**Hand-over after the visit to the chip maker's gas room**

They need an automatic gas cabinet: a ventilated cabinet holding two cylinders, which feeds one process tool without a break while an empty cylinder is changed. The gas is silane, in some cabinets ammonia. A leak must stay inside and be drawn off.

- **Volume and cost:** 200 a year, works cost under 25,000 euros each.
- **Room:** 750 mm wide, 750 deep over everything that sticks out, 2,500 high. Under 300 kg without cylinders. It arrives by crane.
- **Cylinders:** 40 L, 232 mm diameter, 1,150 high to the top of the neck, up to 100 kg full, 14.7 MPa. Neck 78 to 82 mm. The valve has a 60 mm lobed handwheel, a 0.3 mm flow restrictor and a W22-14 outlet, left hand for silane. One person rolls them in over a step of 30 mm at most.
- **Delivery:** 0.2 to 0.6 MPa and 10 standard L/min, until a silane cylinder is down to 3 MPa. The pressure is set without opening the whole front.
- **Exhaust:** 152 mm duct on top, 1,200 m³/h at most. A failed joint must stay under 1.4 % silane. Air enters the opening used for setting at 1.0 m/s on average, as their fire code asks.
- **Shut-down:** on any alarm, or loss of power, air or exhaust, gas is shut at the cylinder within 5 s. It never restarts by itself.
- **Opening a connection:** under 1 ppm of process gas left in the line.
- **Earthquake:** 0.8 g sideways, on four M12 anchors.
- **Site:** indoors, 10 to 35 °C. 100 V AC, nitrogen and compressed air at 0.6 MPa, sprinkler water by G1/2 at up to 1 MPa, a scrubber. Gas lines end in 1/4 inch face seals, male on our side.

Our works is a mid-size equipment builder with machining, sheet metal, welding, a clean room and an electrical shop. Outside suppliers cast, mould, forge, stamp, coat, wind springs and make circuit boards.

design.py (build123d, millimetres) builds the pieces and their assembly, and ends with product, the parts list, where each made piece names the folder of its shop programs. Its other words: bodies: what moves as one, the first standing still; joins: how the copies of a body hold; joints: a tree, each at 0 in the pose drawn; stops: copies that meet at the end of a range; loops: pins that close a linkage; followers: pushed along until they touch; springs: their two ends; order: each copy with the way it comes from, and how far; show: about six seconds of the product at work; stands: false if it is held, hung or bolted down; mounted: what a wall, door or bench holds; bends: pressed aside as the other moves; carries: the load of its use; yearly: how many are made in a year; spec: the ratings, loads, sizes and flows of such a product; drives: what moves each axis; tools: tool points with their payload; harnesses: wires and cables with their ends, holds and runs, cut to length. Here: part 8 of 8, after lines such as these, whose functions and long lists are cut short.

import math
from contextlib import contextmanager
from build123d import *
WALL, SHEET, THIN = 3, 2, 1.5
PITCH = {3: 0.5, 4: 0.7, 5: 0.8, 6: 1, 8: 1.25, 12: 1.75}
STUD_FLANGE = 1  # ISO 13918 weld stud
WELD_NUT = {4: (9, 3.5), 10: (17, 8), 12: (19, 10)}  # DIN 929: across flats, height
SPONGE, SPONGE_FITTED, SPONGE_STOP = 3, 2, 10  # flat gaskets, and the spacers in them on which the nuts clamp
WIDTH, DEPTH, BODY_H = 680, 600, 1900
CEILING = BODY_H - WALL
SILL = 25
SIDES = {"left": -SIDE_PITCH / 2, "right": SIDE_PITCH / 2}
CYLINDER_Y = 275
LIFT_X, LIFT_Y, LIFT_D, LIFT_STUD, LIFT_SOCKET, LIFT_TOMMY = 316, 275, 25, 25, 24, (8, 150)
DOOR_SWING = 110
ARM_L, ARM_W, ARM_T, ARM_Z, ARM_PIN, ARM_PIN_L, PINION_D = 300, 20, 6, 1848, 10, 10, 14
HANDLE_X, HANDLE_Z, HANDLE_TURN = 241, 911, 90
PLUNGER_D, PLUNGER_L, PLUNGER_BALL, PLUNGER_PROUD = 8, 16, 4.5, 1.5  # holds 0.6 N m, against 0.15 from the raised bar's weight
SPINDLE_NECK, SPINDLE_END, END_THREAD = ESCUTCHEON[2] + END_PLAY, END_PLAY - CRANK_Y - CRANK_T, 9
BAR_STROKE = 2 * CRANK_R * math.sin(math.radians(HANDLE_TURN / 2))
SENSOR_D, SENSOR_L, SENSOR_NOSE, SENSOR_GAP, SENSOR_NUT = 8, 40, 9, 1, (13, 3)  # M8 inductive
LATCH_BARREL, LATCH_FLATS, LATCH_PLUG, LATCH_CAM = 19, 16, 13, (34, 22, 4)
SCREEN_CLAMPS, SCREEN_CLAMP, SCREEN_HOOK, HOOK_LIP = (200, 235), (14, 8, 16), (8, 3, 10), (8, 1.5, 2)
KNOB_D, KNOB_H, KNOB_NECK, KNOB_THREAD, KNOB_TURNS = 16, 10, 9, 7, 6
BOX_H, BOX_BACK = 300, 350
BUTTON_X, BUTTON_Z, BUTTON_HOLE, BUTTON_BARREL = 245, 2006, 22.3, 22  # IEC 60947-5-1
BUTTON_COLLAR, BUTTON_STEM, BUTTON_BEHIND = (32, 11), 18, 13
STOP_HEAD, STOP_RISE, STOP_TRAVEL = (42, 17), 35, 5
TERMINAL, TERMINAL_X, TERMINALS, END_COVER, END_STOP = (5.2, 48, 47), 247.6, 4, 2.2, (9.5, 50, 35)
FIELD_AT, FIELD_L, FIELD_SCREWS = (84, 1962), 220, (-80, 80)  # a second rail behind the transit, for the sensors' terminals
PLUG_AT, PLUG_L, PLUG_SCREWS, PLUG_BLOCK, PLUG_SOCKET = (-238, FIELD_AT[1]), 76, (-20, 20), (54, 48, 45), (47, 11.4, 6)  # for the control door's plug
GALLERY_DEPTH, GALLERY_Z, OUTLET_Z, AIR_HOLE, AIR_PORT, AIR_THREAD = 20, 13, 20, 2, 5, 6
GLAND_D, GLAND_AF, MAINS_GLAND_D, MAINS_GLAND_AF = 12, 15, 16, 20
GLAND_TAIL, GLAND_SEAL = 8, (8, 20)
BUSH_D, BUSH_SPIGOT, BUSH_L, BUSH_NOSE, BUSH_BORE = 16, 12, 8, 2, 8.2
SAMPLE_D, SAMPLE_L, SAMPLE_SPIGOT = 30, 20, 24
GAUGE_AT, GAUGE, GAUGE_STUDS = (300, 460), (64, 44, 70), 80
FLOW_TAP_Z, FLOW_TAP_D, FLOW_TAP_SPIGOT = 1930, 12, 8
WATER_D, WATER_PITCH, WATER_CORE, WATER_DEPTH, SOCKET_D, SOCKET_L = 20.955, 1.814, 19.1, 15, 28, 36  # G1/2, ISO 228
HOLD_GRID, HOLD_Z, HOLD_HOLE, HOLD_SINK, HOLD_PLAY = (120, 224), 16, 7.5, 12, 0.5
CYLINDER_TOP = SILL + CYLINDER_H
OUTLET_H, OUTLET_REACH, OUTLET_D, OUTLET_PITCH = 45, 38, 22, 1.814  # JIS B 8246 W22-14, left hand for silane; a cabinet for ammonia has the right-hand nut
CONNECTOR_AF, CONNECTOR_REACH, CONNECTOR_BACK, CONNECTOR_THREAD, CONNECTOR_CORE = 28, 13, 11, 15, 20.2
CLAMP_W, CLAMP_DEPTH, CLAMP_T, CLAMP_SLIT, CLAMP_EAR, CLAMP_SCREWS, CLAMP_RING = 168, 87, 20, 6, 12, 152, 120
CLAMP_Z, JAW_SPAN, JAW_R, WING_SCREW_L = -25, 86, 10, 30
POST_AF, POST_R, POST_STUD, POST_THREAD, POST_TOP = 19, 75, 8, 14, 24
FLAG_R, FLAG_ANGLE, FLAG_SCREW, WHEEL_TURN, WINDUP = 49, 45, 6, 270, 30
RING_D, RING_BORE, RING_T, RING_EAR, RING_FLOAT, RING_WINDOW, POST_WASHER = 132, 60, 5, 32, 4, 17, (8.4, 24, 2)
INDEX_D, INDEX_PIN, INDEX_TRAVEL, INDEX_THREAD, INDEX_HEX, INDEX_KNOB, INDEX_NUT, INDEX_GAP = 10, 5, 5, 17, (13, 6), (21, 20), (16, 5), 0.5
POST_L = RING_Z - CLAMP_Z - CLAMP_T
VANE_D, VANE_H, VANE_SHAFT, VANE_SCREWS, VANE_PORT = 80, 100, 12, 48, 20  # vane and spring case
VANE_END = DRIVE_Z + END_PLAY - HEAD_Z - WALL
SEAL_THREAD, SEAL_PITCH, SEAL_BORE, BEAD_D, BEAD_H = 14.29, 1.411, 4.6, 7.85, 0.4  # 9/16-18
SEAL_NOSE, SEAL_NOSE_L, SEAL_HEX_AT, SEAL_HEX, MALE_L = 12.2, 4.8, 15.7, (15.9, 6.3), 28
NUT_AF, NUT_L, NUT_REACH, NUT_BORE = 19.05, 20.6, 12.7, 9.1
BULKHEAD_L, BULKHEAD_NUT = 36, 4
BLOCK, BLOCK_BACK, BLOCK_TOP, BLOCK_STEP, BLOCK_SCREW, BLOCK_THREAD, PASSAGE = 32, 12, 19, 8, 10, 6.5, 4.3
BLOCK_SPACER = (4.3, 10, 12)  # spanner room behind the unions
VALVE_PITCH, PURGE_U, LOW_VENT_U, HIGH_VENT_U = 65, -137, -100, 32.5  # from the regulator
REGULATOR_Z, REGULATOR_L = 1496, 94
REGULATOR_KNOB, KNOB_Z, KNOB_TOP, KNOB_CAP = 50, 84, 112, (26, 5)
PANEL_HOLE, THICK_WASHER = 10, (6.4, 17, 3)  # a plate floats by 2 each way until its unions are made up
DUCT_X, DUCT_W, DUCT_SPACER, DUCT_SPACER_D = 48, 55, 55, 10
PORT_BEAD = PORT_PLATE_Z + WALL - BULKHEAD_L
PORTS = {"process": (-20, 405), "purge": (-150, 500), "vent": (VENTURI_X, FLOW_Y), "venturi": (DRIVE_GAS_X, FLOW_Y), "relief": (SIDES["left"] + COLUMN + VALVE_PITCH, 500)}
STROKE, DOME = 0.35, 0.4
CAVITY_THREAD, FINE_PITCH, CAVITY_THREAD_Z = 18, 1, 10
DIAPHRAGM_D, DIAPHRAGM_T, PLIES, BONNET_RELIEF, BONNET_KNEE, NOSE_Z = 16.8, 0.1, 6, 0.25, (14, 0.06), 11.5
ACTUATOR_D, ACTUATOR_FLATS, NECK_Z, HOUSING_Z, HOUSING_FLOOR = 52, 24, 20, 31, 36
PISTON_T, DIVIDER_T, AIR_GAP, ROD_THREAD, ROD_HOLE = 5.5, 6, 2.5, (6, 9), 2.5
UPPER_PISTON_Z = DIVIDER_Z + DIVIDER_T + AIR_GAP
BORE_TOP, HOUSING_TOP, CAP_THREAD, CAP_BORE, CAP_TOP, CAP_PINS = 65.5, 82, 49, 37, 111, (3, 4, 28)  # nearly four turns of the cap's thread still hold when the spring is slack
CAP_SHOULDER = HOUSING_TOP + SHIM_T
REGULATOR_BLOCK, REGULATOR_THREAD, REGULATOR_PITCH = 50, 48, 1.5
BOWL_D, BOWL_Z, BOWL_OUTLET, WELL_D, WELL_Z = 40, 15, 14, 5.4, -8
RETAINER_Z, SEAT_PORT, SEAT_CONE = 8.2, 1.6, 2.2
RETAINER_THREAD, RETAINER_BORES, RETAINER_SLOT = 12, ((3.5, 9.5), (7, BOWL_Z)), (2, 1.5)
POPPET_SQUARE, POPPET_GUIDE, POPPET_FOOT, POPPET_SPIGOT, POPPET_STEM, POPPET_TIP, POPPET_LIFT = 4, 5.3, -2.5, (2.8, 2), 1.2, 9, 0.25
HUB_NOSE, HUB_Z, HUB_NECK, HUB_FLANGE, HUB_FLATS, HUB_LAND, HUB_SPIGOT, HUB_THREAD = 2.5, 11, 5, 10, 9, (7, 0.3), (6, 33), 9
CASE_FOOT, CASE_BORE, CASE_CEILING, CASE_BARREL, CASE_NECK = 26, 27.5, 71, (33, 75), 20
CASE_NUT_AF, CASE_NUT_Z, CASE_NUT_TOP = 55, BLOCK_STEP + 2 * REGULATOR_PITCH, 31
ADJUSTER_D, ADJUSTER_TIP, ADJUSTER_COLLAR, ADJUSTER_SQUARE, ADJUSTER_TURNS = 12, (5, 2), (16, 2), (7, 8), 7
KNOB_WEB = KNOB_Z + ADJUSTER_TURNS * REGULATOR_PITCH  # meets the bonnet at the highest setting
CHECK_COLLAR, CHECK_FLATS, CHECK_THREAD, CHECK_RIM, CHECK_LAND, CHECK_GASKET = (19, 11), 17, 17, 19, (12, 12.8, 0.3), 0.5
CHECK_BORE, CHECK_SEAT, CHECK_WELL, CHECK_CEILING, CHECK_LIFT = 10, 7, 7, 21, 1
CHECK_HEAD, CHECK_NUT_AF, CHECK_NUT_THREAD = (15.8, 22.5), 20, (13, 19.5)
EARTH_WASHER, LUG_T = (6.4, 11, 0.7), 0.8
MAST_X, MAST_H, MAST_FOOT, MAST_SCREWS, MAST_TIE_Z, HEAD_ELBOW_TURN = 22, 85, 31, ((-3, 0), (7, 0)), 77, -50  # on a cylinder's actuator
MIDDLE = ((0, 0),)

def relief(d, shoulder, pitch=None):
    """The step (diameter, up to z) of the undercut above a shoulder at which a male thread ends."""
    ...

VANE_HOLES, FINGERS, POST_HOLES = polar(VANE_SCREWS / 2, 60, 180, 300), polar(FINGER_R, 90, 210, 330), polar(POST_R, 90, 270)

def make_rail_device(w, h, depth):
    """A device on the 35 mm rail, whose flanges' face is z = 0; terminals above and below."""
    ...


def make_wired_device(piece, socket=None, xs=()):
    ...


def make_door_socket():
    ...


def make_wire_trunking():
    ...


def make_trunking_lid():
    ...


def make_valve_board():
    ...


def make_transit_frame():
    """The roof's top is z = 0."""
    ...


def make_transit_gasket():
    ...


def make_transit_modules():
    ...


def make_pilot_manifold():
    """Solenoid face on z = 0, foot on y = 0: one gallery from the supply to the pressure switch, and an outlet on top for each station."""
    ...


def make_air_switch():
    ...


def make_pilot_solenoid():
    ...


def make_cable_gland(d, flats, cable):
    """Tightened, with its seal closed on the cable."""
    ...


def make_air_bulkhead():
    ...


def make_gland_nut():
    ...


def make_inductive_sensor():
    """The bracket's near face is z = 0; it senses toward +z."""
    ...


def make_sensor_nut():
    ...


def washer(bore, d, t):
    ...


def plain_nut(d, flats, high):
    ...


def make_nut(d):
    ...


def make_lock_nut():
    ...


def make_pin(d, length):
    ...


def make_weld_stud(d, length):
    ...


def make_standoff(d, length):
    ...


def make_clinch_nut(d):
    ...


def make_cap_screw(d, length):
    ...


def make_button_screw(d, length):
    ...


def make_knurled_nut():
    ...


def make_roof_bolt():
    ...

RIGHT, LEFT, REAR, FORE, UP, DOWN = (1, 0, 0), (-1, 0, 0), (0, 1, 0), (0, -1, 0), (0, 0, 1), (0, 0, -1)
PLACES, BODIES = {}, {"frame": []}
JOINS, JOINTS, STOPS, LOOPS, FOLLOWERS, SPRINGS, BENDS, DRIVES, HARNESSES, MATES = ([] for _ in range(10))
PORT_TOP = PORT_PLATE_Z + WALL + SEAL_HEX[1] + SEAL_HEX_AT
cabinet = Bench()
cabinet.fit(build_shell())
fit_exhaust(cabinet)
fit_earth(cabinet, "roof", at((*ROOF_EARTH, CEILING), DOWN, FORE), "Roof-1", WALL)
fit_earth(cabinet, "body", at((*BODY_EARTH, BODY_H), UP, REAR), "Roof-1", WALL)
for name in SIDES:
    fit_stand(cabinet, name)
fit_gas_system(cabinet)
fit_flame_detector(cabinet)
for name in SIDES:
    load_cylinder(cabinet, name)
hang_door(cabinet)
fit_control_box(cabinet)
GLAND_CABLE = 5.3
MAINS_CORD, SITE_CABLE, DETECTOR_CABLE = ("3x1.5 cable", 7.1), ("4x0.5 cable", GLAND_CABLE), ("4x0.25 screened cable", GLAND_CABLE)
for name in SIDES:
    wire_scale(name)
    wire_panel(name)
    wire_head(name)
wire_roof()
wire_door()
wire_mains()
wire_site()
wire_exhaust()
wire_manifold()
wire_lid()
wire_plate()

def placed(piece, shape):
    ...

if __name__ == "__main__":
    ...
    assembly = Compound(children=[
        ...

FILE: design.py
        *placed("Door socket", make_door_socket()),  # Door socket
        *placed("Earth terminal", make_wired_device("Earth terminal")),  # Earth terminal
        *placed("Terminal cover", make_rail_device(END_COVER, *TERMINAL[1:])),  # Terminal cover
        *placed("End stop", make_rail_device(*END_STOP)),  # End stop
        *placed("Wire trunking", make_wire_trunking()),  # Wire trunking
        *placed("Trunking lid", make_trunking_lid()),  # Trunking lid
        *placed("Valve board", make_valve_board()),  # Valve board
        *placed("Transit frame", make_transit_frame()),  # Transit frame
        *placed("Transit modules", make_transit_modules()),  # Transit modules
        *placed("Transit gasket", make_transit_gasket()),  # Transit gasket
        *placed("Pilot manifold", make_pilot_manifold()),  # Pilot manifold
        *placed("Pilot solenoid", make_pilot_solenoid()),  # Pilot solenoid
        *placed("Air pressure switch", make_air_switch()),  # Air pressure switch
        *placed("Cable gland", make_cable_gland(GLAND_D, GLAND_AF, GLAND_CABLE)),  # Cable gland
        *placed("Mains gland", make_cable_gland(MAINS_GLAND_D, MAINS_GLAND_AF, MAINS_CORD[1])),  # Mains gland
        *placed("Mains gland nut", plain_nut(MAINS_GLAND_D, 22, 5)),  # Mains gland nut
        *placed("Air bulkhead", make_air_bulkhead()),  # Air bulkhead
        *placed("Gland nut", make_gland_nut()),  # Gland nut
        *placed("Inductive sensor", make_inductive_sensor()),  # Inductive sensor
        *placed("Sensor nut", make_sensor_nut()),  # Sensor nut
        *placed("Serrated washer M6", washer(*EARTH_WASHER)),  # Serrated washer M6
        *placed("Weld stud M4x16", make_weld_stud(4, 16)),  # Weld stud M4x16
        *placed("Weld stud M6x12", make_weld_stud(6, 12)),  # Weld stud M6x12
        *placed("Weld nut M12", plain_nut(12, *WELD_NUT[12])),  # Weld nut M12
        *placed("Weld nut M10", plain_nut(INDEX_D, *WELD_NUT[INDEX_D])),  # Weld nut M10
        *placed("Weld nut M4", plain_nut(4, *WELD_NUT[4])),  # Weld nut M4
        *placed("Duct spacer", washer(6.4, DUCT_SPACER_D, DUCT_SPACER)),  # Duct spacer
        *placed("Block spacer", washer(*BLOCK_SPACER)),  # Block spacer
        *placed("Roof bolt", make_roof_bolt()),  # Roof bolt
        *placed("Stud M4x12", make_pin(4, 12)),  # Stud M4x12
        *placed("Stud M4x20", make_pin(4, 20)),  # Stud M4x20
        *placed("Stud M5x16", make_pin(5, 16)),  # Stud M5x16
        *placed("Stud M6x16", make_pin(6, 16)),  # Stud M6x16
        *placed("Standoff M3x10", make_standoff(3, 10)),  # Standoff M3x10
        *placed("Standoff M4x8", make_standoff(4, 8)),  # Standoff M4x8
        *placed("Standoff M5x12", make_standoff(5, 12)),  # Standoff M5x12
        *placed("Standoff M5x16", make_standoff(5, HOLD_Z)),  # Standoff M5x16
        *placed("Standoff M5x18", make_standoff(5, 18)),  # Standoff M5x18
        *placed("Clinch nut M4", make_clinch_nut(4)),  # Clinch nut M4
        *placed("Clinch nut M5", make_clinch_nut(5)),  # Clinch nut M5
        *placed("Clinch nut M6", make_clinch_nut(6)),  # Clinch nut M6
        *placed("Gasket spacer", washer(6.4, SPONGE_STOP, SPONGE_FITTED)),  # Gasket spacer
        *placed("Cap screw M3x16", make_cap_screw(3, 16)),  # Cap screw M3x16
        *placed("Cap screw M4x8", make_cap_screw(4, 8)),  # Cap screw M4x8
        *placed("Cap screw M4x20", make_cap_screw(4, 20)),  # Cap screw M4x20
        *placed("Cap screw M4x40", make_cap_screw(4, 40)),  # Cap screw M4x40
        *placed("Cap screw M6x12", make_cap_screw(6, 12)),  # Cap screw M6x12
        *placed("Cap screw M6x16", make_cap_screw(6, 16)),  # Cap screw M6x16
        *placed("Cap screw M6x65", make_cap_screw(6, 65)),  # Cap screw M6x65
        *placed("Button screw M3x6", make_button_screw(3, 6)),  # Button screw M3x6
        *placed("Button screw M3x8", make_button_screw(3, 8)),  # Button screw M3x8
        *placed("Button screw M4x8", make_button_screw(4, 8)),  # Button screw M4x8
        *placed("Button screw M4x25", make_button_screw(4, 25)),  # Button screw M4x25
        *placed("Button screw M5x8", make_button_screw(5, 8)),  # Button screw M5x8
        *placed("Button screw M5x10", make_button_screw(5, 10)),  # Button screw M5x10
        *placed("Button screw M5x45", make_button_screw(5, 45)),  # Button screw M5x45
        *placed("Nut M3", make_nut(3)),  # Nut M3
        *placed("Nut M4", make_nut(4)),  # Nut M4
        *placed("Nut M5", make_nut(5)),  # Nut M5
        *placed("Nut M6", make_nut(6)),  # Nut M6
        *placed("Lock nut M8", make_lock_nut()),  # Lock nut M8
        *placed("Knurled nut M8", make_knurled_nut()),  # Knurled nut M8
        *placed("Thin nut M10", plain_nut(INDEX_D, *INDEX_NUT)),  # Thin nut M10
        *placed("Wave washer M8", washer(8.4, 16, 0.5)),  # Wave washer M8
        *placed("Large washer M4", washer(4.3, 12, 1)),  # Large washer M4
        *placed("Large washer M6", washer(6.4, 18, 1.6)),  # Large washer M6
        *placed("Large washer M8", washer(*POST_WASHER)),  # Large washer M8
        *placed("Thick washer M6", washer(*THICK_WASHER)),  # Thick washer M6
    ])


# ======== Product ========
WHITE = "#ebeaf3 paint"
PAINTED, STAINLESS, ZINC = ("mild steel S235", WHITE), ("stainless steel 304", "stainless"), ("mild steel S235", "zinc steel")
WETTED = ("stainless steel 316L", "stainless")  # electropolished to Ra 0.25
FREE_CUTTING, SPRING_FOIL = ("stainless steel 303", "stainless"), ("stainless spring steel 301", "stainless")
ANODISED, NICKEL = ("aluminium 6061-T6", "aluminium"), ("brass", "nickel")
FOAM, RUBBER = ("foam", "black rubber"), ("rubber EPDM", "black rubber")
GREY_PLASTIC, BLACK_PLASTIC = ("PC V0", "light grey plastic"), ("PBT-GF30", "black plastic")
PEEK = ("PEEK", "#c9b99b plastic")


def made(folder, stuff, **more):
    return {"folder": folder, "material": stuff[0], "finish": stuff[1], **more}


def bought(name, stuff=None, grams=None, **more):
    return {"bought": name, **({"material": stuff[0], "finish": stuff[1], "grams": grams} if stuff else {}), **more}


def fastener(name):
    return bought(name, material=STAINLESS[0], finish=STAINLESS[1])


def thread(male, d, pitch, start, end):
    """Between two points, or between two heights on the piece's z axis."""
    start, end = [p if isinstance(p, tuple) else (0, 0, p) for p in (start, end)]
    return {"male": male, "d": d, "pitch": pitch, "from": start, "to": end}


def tapped(d, points, start, end):
    return [thread(False, d, PITCH[d], (*p, start), (*p, end)) for p in points]


def stud_end(shoulder, d, length):
    return thread(True, d, PITCH[d], shoulder + length, relief(d, shoulder)[1])


def cavities(*points):
    """Each is tapped for its actuator, and staked once its seat is in."""
    return {"threads": [thread(False, CAVITY_THREAD, FINE_PITCH, (*p, BLOCK_TOP), (*p, CAVITY_THREAD_Z)) for p in points], "set": True}


def valves(side, opened, *kinds):
    return {f"{side} {kind} valve": opened * (CHECK_LIFT if "check" in kind else POPPET_LIFT if kind == "regulator" else STROKE) for kind in kinds}


def flow(gas, bar, inlet, outlet, side, *kinds):
    """A way through one panel, between its cylinder connector and the roof ports."""
    mouths = {**{port: (*p, PORT_TOP - 3) for port, p in PORTS.items()}, "cylinder": (SIDES[side] - OUTLET_REACH - 5, CYLINDER_Y, CYLINDER_TOP + OUTLET_H)}
    return {"of": gas, "bar": bar, "in": mouths[inlet], "out": mouths[outlet], "open": valves(side, True, *kinds), "shut": valves(side, False, *kinds)}


def changeover(full, empty):
    """One side takes over the delivery; the other is drawn down by the venturi and filled with nitrogen."""
    wheels = {f"{full} cylinder valve": WHEEL_TURN, f"{empty} cylinder valve": 0, f"{full} regulator": 360 * SET_TURNS}
    jet = [{"venturi valve": on * STROKE, "venturi check valve": on * CHECK_LIFT} for on in (True, False)]
    vents = [valves(empty, on, "shut-off", "high vent", "low vent", "high vent check", "low vent check") for on in (True, False)]
    fill = [valves(empty, on, "purge check", "purge", "shut-off", "isolation") for on in (True, False)]
    delivery = {**wheels, **valves(full, True, *DELIVERY), **valves(empty, False, *DELIVERY)}
    purge = [*vents, {**jet[1], **fill[0]}, fill[1]]  # the venturi runs before the vents open, and until they have shut
    return [{"move": {**delivery, **jet[0]}, "seconds": 0.7}, *[{"move": move, "seconds": 0.1} for move in purge]]


DELIVERY, SET_TURNS = ("shut-off", "isolation", "regulator", "outlet"), 4
CYLINDER_BAR = 147
QUAKE_NEWTONS = 610  # the lower saddle's share of 120 kg at 0.94 g

product = {
    "name": "Automatic specialty gas cylinder cabinet",
    "yearly": 200,
    "pieces": {
        "Left wall": made("left_wall", PAINTED),
        "Right wall": made("right_wall", PAINTED),
        "Back wall": made("back_wall", PAINTED),
        "Roof": made("roof", PAINTED),
        "Floor": made("floor", PAINTED),
        "Scale pan": made("scale_pan", PAINTED),
        "Anchor plate": made("anchor_plate", PAINTED),
        "Lifting plate": made("lifting_plate", PAINTED),
        "Lifting post": made("lifting_post", ZINC, threads=[thread(True, 12, PITCH[12], -LIFT_STUD, -2 * PITCH[12])]),
        "Lifting plug": fastener("ISO4026 M12x12"),
        "Panel rail": made("panel_rail", PAINTED),
        "Saddle rail": made("saddle_rail", PAINTED),
        "Latch keeper": made("latch_keeper", PAINTED),
        "Switch bracket": made("switch_bracket", PAINTED),
        "Parking hook": made("parking_hook", PAINTED),
        "Exhaust collar": made("exhaust_collar", PAINTED),
        "Damper bush": made("damper_bush", PAINTED),
        "Flow tap": made("flow_tap", PAINTED, threads=tapped(AIR_PORT, MIDDLE, BUSH_L, -THIN)),

        "Sample socket": made("sample_socket", PAINTED, threads=[thread(False, WATER_D, WATER_PITCH, SAMPLE_L, SAMPLE_L - WATER_DEPTH)]),
        "Quadrant post": made("quadrant_post", PAINTED),
        "Floor plug": bought("rubber hole plug 32, 3 mm panel", RUBBER, 3),
        "Floor grommet": bought("rubber grommet for a 12 mm hole, 3 mm panel", RUBBER, 1),
        "Tie bridge": bought("weld-on cable tie bridge 24 x 6 x 5, steel, for ties to 4.8", PAINTED, 1.4),
        "Cell junction": bought("flat summing junction for 4 load cells, 50 x 40 x 11, spring clamps, gel sealed, with lead", BLACK_PLASTIC, 35),
        "Damper shaft": made("damper_shaft", STAINLESS),
        "Damper hub": made("damper_hub", STAINLESS),
        "Damper quadrant": made("damper_quadrant", STAINLESS),
        "Hub pin": bought("grooved pin ISO 8742 3 x 16, stainless", STAINLESS, 0.9),
        "Damper blade": made("damper_blade", STAINLESS),
        "Port plate": made("port_plate", STAINLESS),
        "Port gasket": made("port_gasket", FOAM),
        "Sprinkler socket": made("sprinkler_socket", STAINLESS, threads=[thread(False, WATER_D, WATER_PITCH, 0, WATER_DEPTH), thread(False, WATER_D, WATER_PITCH, SOCKET_L, SOCKET_L - WATER_DEPTH)]),
        "Sprinkler": bought("pendent sprinkler R1/2, 74 C, wax coated, with thread sealant", ("brass", "brass"), 70, threads=[thread(True, WATER_D, WATER_PITCH, -2, 12)]),
        "Gas detector": bought("duct gas detector G1/2 with sampling probe, 24 V 2 W, 4-20 mA, with relay contacts that open on alarm and on fault, M12 socket", GREY_PLASTIC, 320, threads=[
            thread(True, WATER_D, WATER_PITCH, 0, -12)]),
        "Heat detector": bought("sealed heat detector 70 C, 1 NC, 24 V", STAINLESS, 90),
        "Flame detector": bought("UV/IR flame detector for silane and hydrogen fires, 120 degrees, with bracket, 24 V 3 W, with relay contacts that open on fire and on fault", ("aluminium", "red paint"), 350),
        "Suction gauge": bought("differential pressure gauge 0 to 750 Pa, 4-20 mA, with an adjustable switch that opens under 390 Pa, 24 V", GREY_PLASTIC, 220, threads=[
            thread(False, AIR_PORT, PITCH[AIR_PORT], *[(GAUGE[0] / 2 - deep, 0, FLOW_TAP_Z - BODY_H) for deep in (0, AIR_THREAD)])]),
        "Door skin": made("door_skin", PAINTED),
        "Hinge stile": made("hinge_stile", PAINTED),
        "Lock stile": made("lock_stile", PAINTED),
        "Door rail": made("door_rail", PAINTED),
        "Hatch seat": made("hatch_seat", PAINTED),
        "Screen seat": made("screen_seat", PAINTED),
        "Closer track": made("closer_track", PAINTED),
        "Screen surround": made("screen_surround", PAINTED),
        "Screen cover": made("screen_cover", PAINTED),
        "Door gasket": bought("self-adhesive soft EPDM sponge strip 11 x 9.5, 4 kPa, joined to a frame", FOAM, 90),
        "Door hinge leaf": bought("loose-pin continuous hinge 40 x 1.5, 1860 long, stainless", STAINLESS, 570),
        "Door hinge pin": bought("loose-pin continuous hinge 40 x 1.5, 1860 long, stainless", STAINLESS, 175),
        "Hatch hinge leaf": bought("loose-pin continuous hinge 30 x 1, 480 long, stainless", STAINLESS, 72),
        "Hatch hinge pin": bought("loose-pin continuous hinge 30 x 1, 480 long, stainless", STAINLESS, 25),
        "Box hinge leaf": bought("loose-pin continuous hinge 30 x 1, 280 long, stainless", ("stainless steel 304", WHITE), 42),
        "Box hinge pin": bought("loose-pin continuous hinge 30 x 1, 280 long, stainless", STAINLESS, 15),
        "Closer body": bought("hydraulic door closer with slide arm, 9 N m", ("aluminium", "aluminium"), 1100),
        "Closer arm": bought("hydraulic door closer with slide arm, 9 N m", ZINC, 350, threads=tapped(8, [(ARM_L, 0)], ARM_Z - CEILING, ARM_Z - CEILING + ARM_T)),
        "Closer pin": bought("shoulder screw 10 x 10, short thread M8, class 12.9", ("alloy steel 42CrMo4", "zinc steel"), 18, threads=[thread(True, 8, PITCH[8], 0, -ARM_T)]),
        "Card holder": made("card_holder", ("acrylic", "black plastic")),
        "Gas card": made("gas_card", ("card", "#e9e6d6 paint")),
        "Handle plate": made("handle_plate", ("brass C360", "chrome")),
        "Handle": made("handle", ("aluminium 6061-T6", "black anodised")),
        "Handle spindle": made("handle_spindle", FREE_CUTTING),
        "Handle pin": bought("grooved pin ISO 8742 3 x 16, stainless", STAINLESS, 0.9),
        "Crank pin": bought("grooved pin ISO 8741 6 x 16, stainless", STAINLESS, 3.5),
        "Latch crank": made("latch_crank", STAINLESS),
        "Lock bar": made("lock_bar", STAINLESS),
        "Lock yoke": made("lock_yoke", STAINLESS),
        "Hatch frame": made("hatch_frame", STAINLESS),
        "Glazing rail": made("glazing_rail", STAINLESS),
        "Glazing stile": made("glazing_stile", STAINLESS),
        "Stay": made("stay", ZINC),
        "Box door stay": made("box_door_stay", ZINC),
        "Stay bracket": made("stay_bracket", PAINTED),
        "Hatch lug": made("hatch_lug", STAINLESS),
        "Gas spring tube": bought("damped gas traction spring 6/19, stroke 110, 215 between eyes, 80 N, stainless", STAINLESS, 150),
        "Gas spring rod": bought("damped gas traction spring 6/19, stroke 110, 215 between eyes, 80 N, stainless", STAINLESS, 45),
        "Box door lug": made("box_door_lug", PAINTED),
        "Pane retainer": made("pane_retainer", STAINLESS),
        "Ball plunger": bought("ball plunger M8 x 16, slot, steel, heavy spring, 36 to 60 N", ZINC, 4, threads=[thread(True, PLUNGER_D, PITCH[PLUNGER_D], 0, -PLUNGER_L)]),
        "Plunger ball": bought("ball plunger M8 x 16, slot, steel, heavy spring, 36 to 60 N", ("hardened steel", "hardened steel"), 0.37),
        "Shoulder screw": bought("shoulder screw 6 x 4, M5, stainless", STAINLESS, 4.5, threads=[thread(True, 5, PITCH[5], 0, -8)]),
        "Hatch gasket": made("hatch_gasket", FOAM),
        "Screen gasket": made("screen_gasket", ("foam", "grey rubber")),
        "Pane glass": bought("wired safety glass 416 x 416 x 6.35", ("glass", "#1590a8 clear glass"), 1330),
        "Pane wire": bought("wired safety glass 416 x 416 x 6.35", ("mild steel S235", "blackened steel"), 30),
        "Glazing channel": bought("glazing channel for 6.35 glass, joined to a frame", RUBBER, 105),
        "Hatch latch body": bought("keyed quarter-turn cam lock with finger pull 30 x 62", ("zinc", "chrome"), 80, threads=[thread(True, LATCH_BARREL, 1, 0, -10)]),
        "Hatch latch cam": bought("keyed quarter-turn cam lock with finger pull 30 x 62", ("zinc", "chrome"), 25),
        "Hatch latch nut": bought("keyed quarter-turn cam lock with finger pull 30 x 62", ZINC, 3, threads=[thread(False, LATCH_BARREL, 1, 0, 3)]),
        "Touch panel": bought("touch panel 10.4 inch, cut-out 302 x 228, 24 V 20 W", ("pc-abs v0", "#0b1a22 plastic"), 2300),
        "Touch screen": bought("touch panel 10.4 inch, cut-out 302 x 228, 24 V 20 W", ("glass", "#1eaadc plastic"), 170),
        "Screen clamp": bought("panel mounting clip, tapped M4", ZINC, 9, threads=tapped(4, MIDDLE, -SCREEN_CLAMP[2], -6)),
        "Grille frame": made("grille_frame", ("aluminium 5052-H32", WHITE)),
        "Grille plate": made("grille_plate", ("steel DC01", "#cdcbc2 paint")),
        "Shutter": made("shutter", ("steel DC01", "#cdcbc2 paint")),
        "Shutter keeper": made("shutter_keeper", STAINLESS),
        "Filter cage": made("filter_cage", STAINLESS),
        "Scale platform": made("scale_platform", STAINLESS),
        "Shutter knob": bought("knurled thumb screw M4 x 7, with collar, head 16", STAINLESS, 9, threads=[thread(True, 4, PITCH[4], 0, -KNOB_THREAD)]),
        "Filter mat": bought("washable air filter mat 310 x 200 x 20", ("foam", "#d8d5c8 plastic"), 38),
        "Load cell": bought("button load cell with foot, 100 kg, 2 mV/V, hermetically sealed, IP68", STAINLESS, 95),
        "Saddle": made("saddle", PAINTED),
        "Strap": bought("cylinder strap 38 mm with cam buckle", ("fabric", "black fabric"), 45),
        "Strap buckle": bought("cylinder strap 38 mm with cam buckle", ("zinc", "zinc steel"), 90),
        "Cylinder": bought("gas cylinder 40 L, 14.7 MPa, with diaphragm valve W22-14 left hand, lobed wheel and 0.3 mm flow restrictor", ("alloy steel 42CrMo4", "grey paint"), 44000),
        "Cylinder valve": bought("gas cylinder 40 L, 14.7 MPa, with diaphragm valve W22-14 left hand, lobed wheel and 0.3 mm flow restrictor", WETTED, 750, threads=[thread(True, OUTLET_D, OUTLET_PITCH, (-OUTLET_REACH, 0, OUTLET_H), (16 - OUTLET_REACH, 0, OUTLET_H))]),
        "Handwheel": bought("gas cylinder 40 L, 14.7 MPa, with diaphragm valve W22-14 left hand, lobed wheel and 0.3 mm flow restrictor", ("aluminium", "black anodised"), 90),
        "Front neck clamp": made("front_neck_clamp", ANODISED, threads=[thread(False, POST_STUD, PITCH[POST_STUD], (0, POST_R, CLAMP_T), (0, POST_R, 0))]),
        "Rear neck clamp": made("rear_neck_clamp", ANODISED, threads=[thread(False, POST_STUD, PITCH[POST_STUD], (0, POST_R, CLAMP_T), (0, POST_R, 0))]),
        "Wing screw": bought(f"wing screw DIN 316 M6 x {WING_SCREW_L}, stainless", STAINLESS, 17, threads=[thread(True, 6, PITCH[6], 0, -WING_SCREW_L)]),
        "Thumb screw": bought("knurled thumb screw DIN 464 M6 x 12, stainless", STAINLESS, 28, threads=[thread(True, 6, PITCH[6], 0, -12)]),
        "Actuator post": made("actuator_post", FREE_CUTTING, threads=[thread(True, POST_STUD, PITCH[POST_STUD], -POST_THREAD, -2 * PITCH[POST_STUD]), stud_end(POST_L, POST_STUD, POST_TOP)]),
        "Head ring": made("head_ring", STAINLESS),
        "Actuator plate": made("actuator_plate", STAINLESS),
        "Lever grip": bought("vinyl grip for a flat lever 24 x 3, 60 long", ("PVC", "black plastic"), 7),
        "Index body": bought("index plunger M10x1, pin 5, travel 5, no rest position", STAINLESS, 10, threads=[thread(True, INDEX_D, FINE_PITCH, -1, -INDEX_THREAD)]),
        "Index pin": bought("index plunger M10x1, pin 5, travel 5, no rest position", ("hardened steel", "black plastic"), 10),
        "Drive plate": made("drive_plate", STAINLESS),
        "Drive pin": bought("grooved pin ISO 8741 10 x 20, stainless", STAINLESS, 12),
        "Vane actuator": bought(f"pneumatic vane actuator {WHEEL_TURN + WINDUP} degrees, spring return, 8 N m", ("aluminium", "black anodised"), 1400, threads=[*tapped(4, VANE_HOLES, 0, 7), *tapped(5, [(-VANE_PORT, 0)], VANE_H, VANE_H - 6), *tapped(4, MAST_SCREWS, VANE_H, VANE_H - 7)]),
        "Vane shaft": bought(f"pneumatic vane actuator {WHEEL_TURN + WINDUP} degrees, spring return, 8 N m", STAINLESS, 210, threads=tapped(4, MIDDLE, VANE_END, VANE_END + END_THREAD)),
        "Connector gasket": bought("cylinder outlet gasket W22, PCTFE", ("PCTFE", "white plastic"), 0.8),
        "Connector nipple": made("connector_nipple", WETTED),
        "Connector nut": made("connector_nut", STAINLESS, threads=[thread(False, OUTLET_D, OUTLET_PITCH, -CONNECTOR_REACH, CONNECTOR_THREAD - CONNECTOR_REACH)]),
        "Panel plate": made("panel_plate", STAINLESS),
        "Regulator foot": made("regulator_foot", STAINLESS),
        "Service plate": made("service_plate", STAINLESS),
        "Line duct": made("line_duct", ("steel DC01", "grey paint")),
        "Duct grommet": bought("rubber grommet for a 42 x 26 opening, 1.5 mm panel", RUBBER, 1.4),
        "Angle valve body": made("angle_valve_body", WETTED, **cavities((0, 0))),
        "Shut-off valve body": made("shutoff_valve_body", WETTED, **cavities((0, 0))),
        "High-pressure block": made("high_pressure_block", WETTED, **cavities((0, 0), (VALVE_PITCH, 0))),
        "Low-pressure block": made("low_pressure_block", WETTED, **cavities((0, VALVE_PITCH))),
        "Sensor elbow": made("sensor_elbow", WETTED),
        "Venturi body": made("venturi_body", WETTED),
        "Venturi nozzle": made("venturi_nozzle", WETTED),
        "Venturi diffuser": made("venturi_diffuser", WETTED),
        "Pigtail": made("pigtail", WETTED),
        "Purge link": made("purge_link", WETTED),
        "Vent link": made("vent_link", WETTED),
        "Tube nipple": made("tube_nipple", WETTED),
        "Purge riser": made("purge_riser", WETTED),
        "Short riser": made("short_riser", WETTED),
        "Vent restrictor": made("vent_restrictor", WETTED),
        "Vent riser": made("vent_riser", WETTED),
        "Relief riser": made("relief_riser", WETTED),
        "Relief outlet tube": made("relief_outlet_tube", WETTED),
        "Check tail": made("check_tail", WETTED),
        "Venturi riser": made("venturi_riser", WETTED),
        "Suction tube": made("suction_tube", WETTED),
        "Long vent span": made("long_vent_span", WETTED),
        "Short vent span": made("short_vent_span", WETTED),
        "Purge inlet tube": made("purge_inlet_tube", WETTED),
        "Venturi inlet tube": made("venturi_inlet_tube", WETTED),
        "Left process arm": made("left_process_arm", WETTED),
        "Right process arm": made("right_process_arm", WETTED),
        "Left purge arm": made("left_purge_arm", WETTED),
        "Right purge arm": made("right_purge_arm", WETTED),
        "Left relief arm": made("left_relief_arm", WETTED),
        "Right relief arm": made("right_relief_arm", WETTED),
        "Vent bend": made("vent_bend", WETTED),
        "Venturi feed": made("venturi_feed", WETTED),
        "Regulator body": made("regulator_body", WETTED, threads=[
            thread(True, REGULATOR_THREAD, REGULATOR_PITCH, BLOCK_TOP, CASE_NUT_Z), thread(False, RETAINER_THREAD, FINE_PITCH, BOWL_Z, RETAINER_Z + 1.5 * FINE_PITCH),
            *[thread(True, SEAL_THREAD, SEAL_PITCH, *[(0, s * (REGULATOR_L / 2 - back), 0) for back in (SEAL_NOSE_L, SEAL_HEX_AT)]) for s in (-1, 1)]]),
        "Regulator poppet": made("regulator_poppet", WETTED),
        "Poppet spring": made("poppet_spring", STAINLESS),
        "Regulator seat": made("regulator_seat", PEEK),
        "Seat retainer": made("seat_retainer", WETTED, threads=[thread(True, RETAINER_THREAD, FINE_PITCH, RETAINER_Z + 2 * FINE_PITCH, BOWL_Z)]),
        "Diaphragm hub": made("diaphragm_hub", WETTED, threads=[thread(True, HUB_SPIGOT[0], FINE_PITCH, HUB_SPIGOT[1], HUB_SPIGOT[1] - HUB_THREAD)]),
        "Regulator diaphragm": made("regulator_diaphragm", SPRING_FOIL, flexible=True),
        "Diaphragm plate": made("diaphragm_plate", FREE_CUTTING),
        "Range spring": made("range_spring", ("spring steel", "blackened steel")),
        "Spring button": made("spring_button", ("bronze CuAl10", "bronze")),
        "Regulator bonnet": made("regulator_bonnet", ("brass C360", "nickel"), threads=[thread(False, ADJUSTER_D, REGULATOR_PITCH, KNOB_Z, CASE_CEILING)]),
        "Bonnet nut": made("bonnet_nut", ("brass C360", "nickel"), threads=[thread(False, REGULATOR_THREAD, REGULATOR_PITCH, CASE_NUT_Z, CASE_FOOT - 2 * REGULATOR_PITCH)]),
        "Adjusting screw": made("adjusting_screw", FREE_CUTTING, threads=[thread(True, ADJUSTER_D, REGULATOR_PITCH, KNOB_WEB, CASE_CEILING + 2 * REGULATOR_PITCH)]),
        "Regulator knob": made("regulator_knob", ("aluminium 6061-T6", "black anodised")),
        "Regulator cap": made("regulator_cap", ("acetal (POM)", "white plastic")),
        "Cylinder transducer": bought("pressure transducer 0 to 25 MPa, 1/4 face seal female, 24 V, 4-20 mA, M8 socket", WETTED, 120, threads=[thread(False, SEAL_THREAD, SEAL_PITCH, -NUT_REACH, -1)]),
        "Line transducer": bought("pressure transducer 0 to 1.6 MPa absolute, 1/4 face seal female, 24 V, 4-20 mA, M8 socket", WETTED, 120, threads=[thread(False, SEAL_THREAD, SEAL_PITCH, -NUT_REACH, -1)]),
        "Vacuum transducer": bought("pressure transducer 0 to 200 kPa absolute, proof 1 MPa, 1/4 face seal female, 24 V, 4-20 mA, M8 socket", WETTED, 120, threads=[thread(False, SEAL_THREAD, SEAL_PITCH, -NUT_REACH, -1)]),
        "Check body": made("check_body", WETTED, threads=[thread(True, CHECK_THREAD, FINE_PITCH, CHECK_RIM, CHECK_NUT_THREAD[0])]),
        "Check cap": made("check_cap", WETTED),
        "Check nut": made("check_nut", STAINLESS, threads=[thread(False, CHECK_THREAD, FINE_PITCH, *CHECK_NUT_THREAD)]),
        "Check gasket": made("check_gasket", WETTED),
        "Check poppet": made("check_poppet", WETTED),
        "Check spring": made("check_spring", STAINLESS),
        "Relief spring": made("relief_spring", STAINLESS),
        "O-ring 4x1.5": bought("ORING 4x1.5", material="rubber FFKM"),
        "Gas filter": bought("inline gas filter 1/4 weld ends, 30 slm, 200 bar", WETTED, 65),
        "Flow switch": bought("excess flow switch 1/4 weld ends, 200 bar, reed contact 24 V", WETTED, 140),
        "Tube clip": bought("tube clip 6.35, tapped M4", ("PP", "black plastic"), 2.5, threads=tapped(4, MIDDLE, -BLOCK_BACK, 7 - BLOCK_BACK)),
        "Weld tee": bought("miniature butt weld tee 1/4", WETTED, 10),
        "Weld elbow": bought("miniature butt weld elbow 1/4", WETTED, 10),
        "Male connector": bought("face seal 1/4 male weld connector, tube 6.35", WETTED, 28, threads=[thread(True, SEAL_THREAD, SEAL_PITCH, SEAL_NOSE_L, SEAL_HEX_AT)]),
        "Seal gland": bought("face seal short weld gland 1/4, tube 6.35, 15 long", WETTED, 6),
        "Seal nut": bought("face seal female nut 1/4", WETTED, 25, threads=[thread(False, SEAL_THREAD, SEAL_PITCH, -NUT_REACH, -1)]),
        "Port cap": bought("face seal cap 1/4", WETTED, 32, threads=[thread(False, SEAL_THREAD, SEAL_PITCH, -NUT_REACH, -1)]),
        "Seal gasket": bought("metal seal gasket 1/4 face seal", WETTED, 0.48),
        "Bulkhead union": bought("face seal 1/4 male bulkhead union", WETTED, 68, threads=[
            thread(True, SEAL_THREAD, SEAL_PITCH, SEAL_NOSE_L, BULKHEAD_L),
            thread(True, SEAL_THREAD, SEAL_PITCH, PORT_TOP - PORT_BEAD - SEAL_NOSE_L, BULKHEAD_L + SEAL_HEX[1])]),
        "Bulkhead nut": bought("bulkhead lock nut 9/16-18", STAINLESS, 5, threads=[thread(False, SEAL_THREAD, SEAL_PITCH, 0, BULKHEAD_NUT)]),
        "Valve seat": made("valve_seat", PEEK),
        "Valve diaphragm": made("valve_diaphragm", SPRING_FOIL, flexible=True),
        "Valve button": made("valve_button", ("polyimide", "brown plastic")),
        "Valve bonnet": made("valve_bonnet", ("bronze CuAl10", "bronze")),
        "Actuator housing": made("actuator_housing", ("aluminium 7075-T6", "black anodised"), threads=[
            thread(True, CAVITY_THREAD, FINE_PITCH, NOSE_Z, NECK_Z - 2 * FINE_PITCH), thread(False, CAP_THREAD, FINE_PITCH, HOUSING_TOP, BORE_TOP + 2 * FINE_PITCH)]),
        "Lower piston": made("lower_piston", ANODISED, threads=[stud_end(UPPER_PISTON_Z, *ROD_THREAD)]),
        "Actuator divider": made("actuator_divider", ("brass C360", "brass")),
        "Upper piston": made("upper_piston", ANODISED, threads=tapped(ROD_THREAD[0], MIDDLE, UPPER_PISTON_Z, UPPER_PISTON_Z + ROD_THREAD[1] + 2)),
        "Valve spring": made("valve_spring", ("spring steel", "blackened steel")),
        "Stroke shim": made("stroke_shim", STAINLESS),
        "Actuator cap": made("actuator_cap", ANODISED, threads=[thread(True, CAP_THREAD, FINE_PITCH, BORE_TOP + 0.5, CAP_SHOULDER - 2 * FINE_PITCH)]),
        "O-ring 40.5x2": bought("ORING 40.5x2", material="rubber FKM"),
        "O-ring 43.5x2": bought("ORING 43.5x2", material="rubber FKM"),
        "O-ring 5.5x1.5": bought("ORING 5.5x1.5", material="rubber FKM"),
        "Push-in elbow": bought("push-in elbow M5, 4 mm tube, swivelling, 10 bar", BLACK_PLASTIC, 5, threads=[thread(True, 5, PITCH[5], 0, -4)]),
        "Push-in fitting": bought("push-in pneumatic fitting M5, 4 mm tube, straight, 10 bar", NICKEL, 7.7, threads=[thread(True, 5, PITCH[5], 0, -4)]),
        "Box hood": made("box_hood", PAINTED),
        "Box base": made("box_base", PAINTED),
        "Box frame": made("box_frame", PAINTED),
        "Box collar": made("box_collar", PAINTED),
        "Control door gasket": bought("self-adhesive neoprene sponge strip 8 x 6, joined to a frame", FOAM, 15),
        "Box door": made("box_door", PAINTED),
        "Screw sleeve": made("screw_sleeve", PAINTED),
        "Stop body": bought("emergency stop button 22 mm, 42 mm head, twist release, 2 NC", ("PA6", "light grey plastic"), 14, threads=[thread(True, BUTTON_BARREL, 1.5, -0.5, -BUTTON_BEHIND)]),
        "Stop head": bought("emergency stop button 22 mm, 42 mm head, twist release, 2 NC", ("PA6", "#ee3a1c plastic"), 14),
        "Stop contacts": bought("emergency stop button 22 mm, 42 mm head, twist release, 2 NC", GREY_PLASTIC, 30, threads=[thread(False, BUTTON_BARREL, 1.5, -WALL, -BUTTON_BEHIND)]),
        "Reset body": bought("push button for a 22 mm hole, 26 mm head, spring return, 1 NO, 24 V", ("PA6", "light grey plastic"), 14, threads=[thread(True, BUTTON_BARREL, 1.5, -0.5, -BUTTON_BEHIND)]),
        "Reset head": bought("push button for a 22 mm hole, 26 mm head, spring return, 1 NO, 24 V", ("PA6", "black plastic"), 4),
        "Reset contacts": bought("push button for a 22 mm hole, 26 mm head, spring return, 1 NO, 24 V", GREY_PLASTIC, 30, threads=[thread(False, BUTTON_BARREL, 1.5, -WALL, -BUTTON_BEHIND)]),
        "Buzzer": bought("panel buzzer for a 22 mm hole, 24 V 0.5 W, 85 dB", BLACK_PLASTIC, 22, threads=[thread(True, BUTTON_BARREL, 1.5, -0.5, -BUTTON_BEHIND)]),
        "Buzzer nut": bought("panel nut M22 x 1.5, plastic", BLACK_PLASTIC, 2, threads=[thread(False, BUTTON_BARREL, 1.5, 0, 6)]),
        "Twin lamp": bought("twin indicator lamp 32 x 50, green and red LED, 24 V 0.5 W", ("PA6", "dark grey plastic"), 35),
        "Green lens": bought("twin indicator lamp 32 x 50, green and red LED, 24 V 0.5 W", ("PC", "#8dbab5 plastic"), 1),
        "Red lens": bought("twin indicator lamp 32 x 50, green and red LED, 24 V 0.5 W", ("PC", "#ecc9ca plastic"), 1),
        "Mounting plate": made("mounting_plate", ("galvanised steel DX51D", "zinc steel")),
        "DIN rail": bought("top-hat rail 35 x 7.5, 560 long", ZINC, 185),
        "Short DIN rail": bought(f"top-hat rail 35 x 7.5, {FIELD_L} long", ZINC, 73),
        "Socket rail": bought(f"top-hat rail 35 x 7.5, {PLUG_L} long", ZINC, 25),
        "Breaker": bought("circuit breaker 2-pole C6 230 V", GREY_PLASTIC, 220),
        "Power supply": bought("rail power supply 100-240 V in, 24 V 4 A 96 W", GREY_PLASTIC, 420),
        "Safety relay": bought("safety relay 24 V 3 W, 8 in, 3 out, with status output", GREY_PLASTIC, 180),
        "Controller": bought("PLC CPU, 14 in, 10 out, 110 wide, 24 V", GREY_PLASTIC, 415),
        "Digital module": bought("PLC input and output module, 16 in, 16 out, 70 wide, 24 V", GREY_PLASTIC, 310),
        "Analogue module": bought("PLC analogue module, 8 in, 45 wide, 24 V", GREY_PLASTIC, 180),
        "Weighing module": bought("PLC weighing module, 2 scales, 45 wide, 24 V", GREY_PLASTIC, 180),
        "Seismic switch": bought("rail seismic switch 24 V", GREY_PLASTIC, 120),
        "Plus block": bought("snap-on distribution terminal block, one pole, 16 clamps, 17.5 A", ("PC V0", "red plastic"), 22),
        "Minus block": bought("snap-on distribution terminal block, one pole, 16 clamps, 17.5 A, blue", ("PC V0", "blue plastic"), 22),
        "Terminal": bought("snap-on screw terminal, 5.2 wide, 24 A", GREY_PLASTIC, 8),
        "Sensor terminals": bought("snap-on sensor terminal block, 8 channels with bridged 24 V and 0 V, 2 A fuse, screen clamps earthed to the rail, 48 wide", GREY_PLASTIC, 90),
        "Door socket": bought("snap-on terminal block with a socket for a pluggable terminal 3.81, 12 poles, 54 wide", GREY_PLASTIC, 60),
        "Earth terminal": bought("snap-on earth terminal for 4 wires, 8.2 wide", ("PA6", "#8fb52c plastic"), 28),
        "Terminal cover": bought("snap-on end cover for screw terminals, 2.2 wide", GREY_PLASTIC, 3),
        "End stop": bought("snap-on end stop for a 35 mm rail, 9.5 wide", GREY_PLASTIC, 9),
        "Wire trunking": bought("slotted wiring trunking 40 x 60 with lid, 550 long", ("PVC", "grey plastic"), 130),
        "Trunking lid": bought("slotted wiring trunking 40 x 60 with lid, 550 long", ("PVC", "grey plastic"), 55),
        "Valve board": made("valve_board", ("FR4", "green plastic")),
        "Transit frame": bought("gas-tight multi-cable transit, fire rated EI 60, stainless frame with flange 140 x 104, rubber modules for 40 lines of 2.5 to 5 mm", STAINLESS, 740),
        "Transit modules": bought("gas-tight multi-cable transit, fire rated EI 60, stainless frame with flange 140 x 104, rubber modules for 40 lines of 2.5 to 5 mm", RUBBER, 300),
        "Transit gasket": bought("reinforced graphite gasket 2 mm for a transit flange 140 x 104", ("graphite", "dark grey plastic"), 18),
        "Pilot manifold": made("pilot_manifold", ANODISED),
        "Tie tongue": made("tie_tongue", PAINTED),
        "Panel tongue": made("panel_tongue", STAINLESS),
        "Loom mast": made("loom_mast", STAINLESS),
        "Pilot solenoid": bought("pilot solenoid valve 3/2, 15 mm, 24 V 1 W, closed at rest, with lead", BLACK_PLASTIC, 35),
        "Air pressure switch": bought("pressure switch M5, opens under 0.55 MPa, 24 V, with lead", NICKEL, 35, threads=[thread(True, AIR_PORT, PITCH[AIR_PORT], 0, -4)]),
        "Cable gland": bought("dome cable gland M12 x 1.5, cable 3 to 6.5 mm, nylon", GREY_PLASTIC, 4, threads=[thread(True, GLAND_D, 1.5, 0, -8)]),
        "Mains gland": bought("dome cable gland M16 x 1.5, cable 4.5 to 10 mm, nylon", GREY_PLASTIC, 7, threads=[thread(True, MAINS_GLAND_D, 1.5, 0, -GLAND_TAIL)]),
        "Mains gland nut": bought("gland lock nut M16 x 1.5", NICKEL, 8, threads=[thread(False, MAINS_GLAND_D, 1.5, 0, 5)]),
        "Air bulkhead": bought("push-in bulkhead union M12 x 1.5, 4 mm tube, 10 bar", NICKEL, 16, threads=[thread(True, GLAND_D, 1.5, 0, -16)]),
        "Gland nut": bought("gland lock nut M12 x 1.5", NICKEL, 4, threads=[thread(False, GLAND_D, 1.5, 0, 4)]),
        "Inductive sensor": bought("inductive sensor M8, flush, 3 mm on all metals, PNP 24 V, with lead", NICKEL, 14, threads=[thread(True, SENSOR_D, 1, SENSOR_NOSE, SENSOR_NOSE - SENSOR_L)]),
        "Sensor nut": bought("thin nut M8 x 1, 13 across flats", NICKEL, 2.4, threads=[thread(False, SENSOR_D, 1, 0, SENSOR_NUT[1])]),
        "Serrated washer M6": bought("serrated lock washer DIN 6798 A 6.4, stainless", STAINLESS, 0.3),
        "Weld stud M4x16": bought("weld stud M4 x 16, ISO 13918 PT, stainless", STAINLESS, 1.5, threads=[thread(True, 4, PITCH[4], STUD_FLANGE, 16)]),
        "Weld stud M6x12": bought("weld stud M6 x 12, ISO 13918 PT, stainless", STAINLESS, 2.7, threads=[thread(True, 6, PITCH[6], STUD_FLANGE, 12)]),
        "Weld nut M12": bought("hexagon weld nut DIN 929 M12", PAINTED, 15, threads=tapped(12, MIDDLE, 0, WELD_NUT[12][1])),
        "Weld nut M10": bought("hexagon weld nut DIN 929 M10 x 1, stainless", STAINLESS, 10, threads=[thread(False, INDEX_D, FINE_PITCH, 0, WELD_NUT[INDEX_D][1])]),
        "Weld nut M4": bought("hexagon weld nut DIN 929 M4", ZINC, 1.4, threads=tapped(4, MIDDLE, 0, WELD_NUT[4][1])),
        "Duct spacer": bought("plain spacer 6.4 x 10, 55 long, stainless", STAINLESS, 18),
        "Block spacer": bought("plain spacer 4.3 x 10, 12 long, stainless", STAINLESS, 6),
        "Roof bolt": fastener("ISO4017 M12x20"),
        "Stud M4x12": fastener("STUD M4x12"),
        "Stud M4x20": fastener("STUD M4x20"),
        "Stud M5x16": fastener("STUD M5x16"),
        "Stud M6x16": fastener("STUD M6x16"),
        "Standoff M3x10": fastener("STANDOFF M3x10"),
        "Standoff M4x8": fastener("STANDOFF M4x8"),
        "Standoff M5x12": fastener("STANDOFF M5x12"),
        "Standoff M5x16": fastener("STANDOFF M5x16"),
        "Standoff M5x18": fastener("STANDOFF M5x18"),
        "Clinch nut M4": fastener("CLINCH M4"),
        "Clinch nut M5": fastener("CLINCH M5"),
        "Clinch nut M6": fastener("CLINCH M6"),
        "Gasket spacer": bought("plain spacer 6.4 x 10, 2 long, stainless", STAINLESS, 0.7),
        "Cap screw M3x16": fastener("ISO4762 M3x16"),
        "Cap screw M4x8": fastener("ISO4762 M4x8"),
        "Cap screw M4x20": fastener("ISO4762 M4x20"),
        "Cap screw M4x40": fastener("ISO4762 M4x40"),
        "Cap screw M6x12": fastener("ISO4762 M6x12"),
        "Cap screw M6x16": fastener("ISO4762 M6x16"),
        "Cap screw M6x65": fastener("ISO4762 M6x65"),
        "Button screw M3x6": fastener("ISO7380 M3x6"),
        "Button screw M3x8": fastener("ISO7380 M3x8"),
        "Button screw M4x8": fastener("ISO7380 M4x8"),
        "Button screw M4x25": fastener("ISO7380 M4x25"),
        "Button screw M5x8": fastener("ISO7380 M5x8"),
        "Button screw M5x10": fastener("ISO7380 M5x10"),
        "Button screw M5x45": fastener("ISO7380 M5x45"),
        "Nut M3": fastener("ISO4032 M3"),
        "Nut M4": fastener("ISO4032 M4"),
        "Nut M5": fastener("ISO4032 M5"),
        "Nut M6": fastener("ISO4032 M6"),
        "Lock nut M8": fastener("ISO7040 M8"),
        "Knurled nut M8": fastener("DIN466 M8"),
        "Thin nut M10": fastener("ISO4035 M10x1"),
        "Wave washer M8": fastener("DIN137 M8"),

        "Large washer M4": bought("large washer ISO 7093 M4", STAINLESS, 0.8),
        "Large washer M6": bought("large washer ISO 7093 M6", STAINLESS, 2.8),
        "Large washer M8": bought("large washer ISO 7093 M8", STAINLESS, 6.2),
        "Thick washer M6": bought("heavy washer DIN 7349 M6", STAINLESS, 4.6),
    },
    "bodies": BODIES,
    "joins": JOINS,
    "joints": JOINTS,
    "stops": STOPS,
    "loops": LOOPS,
    "followers": FOLLOWERS,
    "springs": SPRINGS,
    "bends": BENDS,
    "drives": DRIVES,
    "tools": [{"on": f"Scale platform-{i}", "at": (x, CYLINDER_Y, SILL), "payload_kg": 120} for i, x in enumerate(SIDES.values(), 1)],
    "carries": [{"on": [f"Scale platform-{i}"], "newtons": 1200} for i in (1, 2)],
    "stands": False,
    "mounted": [*(f"Anchor plate-{i}" for i in range(1, 5)), "Scale pan-1", "Scale pan-2"],  # four M12 anchors, without which it tips at 8 degrees, empty and with open doors; the pans only bear on the floor
    # Supplies: 100 V AC 1 A from the site, 3 x 1.5 by the left rear gland to the breaker (C6) and on to the power supply; its earth core goes to the earth
    #   terminal, which bonds rails, supply, 0 V and box; wires on studs of their own bond the box to control door and body, and the body to the door.
    #   24 V DC 4 A from the supply, by two distribution blocks and 0.75 mm2 wire, to all devices; thinner wires lie behind the 2 A fuses of the sensor terminals,
    #   the valve board's 1.5 A fuse, or outputs that limit themselves to 0.5 A. Pilot air 0.6 MPa, by the rear bulkhead to the manifold.
    # 15 pilot solenoids (42 mA each): a two-core lead and a PH plug each to the valve board, which the digital module switches (J2) and the safety relay feeds (J1, 0.7 A).
    #   A 4 mm tube runs from each, through the transit, to one of the 13 diaphragm valves (panel looms) or the 2 cylinder valve actuators (head looms).
    # The safety relay cuts the board's 24 V, and springs shut every valve, on any of: the stop button (2 NC), the site's shut-down contact, heat detector,
    #   seismic switch, the trip contacts of flame detector, gas detector and suction gauge, and the controller's trip and watchdog output. The reset button rearms it.
    #   Its status output tells the controller, which drops its outputs too: after a reset no valve opens until it is started on the touch panel.
    # Remote shut-down and alarm: by the lowest right rear gland to four terminals, and on to the safety relay and to a contact of the controller.
    # Buttons and twin lamps (20 mA each): control door loom, with a plug at the mounting plate. Touch panel (0.85 A, Ethernet) and hatch interlock: door loom.
    # Sensors and touch panel land on the front of the sensor terminals, which give 24 V and 0 V, earth the screens and pass the signals on.
    #   Analogue module: 2 cylinder, 2 delivery, purge nitrogen and vacuum transducer, gas detector and suction gauge (by the two upper right rear glands).
    #   Digital module: 2 flow switches, 4 handwheel sensors, flame detector, pilot air pressure switch, and the interlocks of door and hatch; with either open,
    #   no changeover or purge starts and no cylinder is opened. 2 scales of 4 cells: plugged straight into the weighing module. Buzzer: controller output.
    "harnesses": [harness.listed() for harness in HARNESSES],
    "order": cabinet.steps,
    "show": [
        {"move": {"handle": HANDLE_TURN}, "seconds": 0.4},
        {"move": {"door": DOOR_SWING}, "seconds": 0.9},
        *changeover("left", "right"),
        *changeover("right", "left"),
        {"move": {"door": 0}, "seconds": 0.9},
        {"move": {"handle": 0, "hatch latch": 90}, "seconds": 0.4},
        {"move": {"door": 0, "hatch": 100}, "seconds": 0.7},
        {"move": {"door": 0, "hatch": 0}, "seconds": 0.6},
    ],
    "spec": {
        "size": [WIDTH, DEPTH + STOP_RISE, BODY_H + BOX_H],
        "grams": 315000,  # an estimate: 225 kg, and two empty cylinders
        "volts": 100, "watts": 100, "bar": CYLINDER_BAR, "range_c": [5, 40],
        "loads": [{"in": f"{piece}-1", "bar": CYLINDER_BAR} for piece in ("Connector nipple", "Pigtail", "Purge link")]
        + [{"on": "Saddle-1", "newtons": QUAKE_NEWTONS, "way": way} for way in (RIGHT, FORE)],
        "work": [{"drive": "handle", "by": "hand", "out": "lock bar", "travel": round(BAR_STROKE), "newtons": 100}],
        "mates": MATES,
        "wetted": [f"{piece}-1" for piece in ("High-pressure block", "Low-pressure block", "Angle valve body", "Valve seat", "Valve diaphragm", "Pigtail", "Connector nipple",
                                               "Venturi body", "Regulator body", "Regulator poppet", "Regulator seat", "Regulator diaphragm", "Check body", "Check poppet", "O-ring 4x1.5")],
        "meets": ["SiH4", "NH3", "N2"],
        "flows": [
            flow("gas", CYLINDER_BAR, "cylinder", "process", "left", *DELIVERY),
            flow("nitrogen", 5.9, "purge", "vent", "right", "purge check", "purge", "high vent", "high vent check")],
    },
}
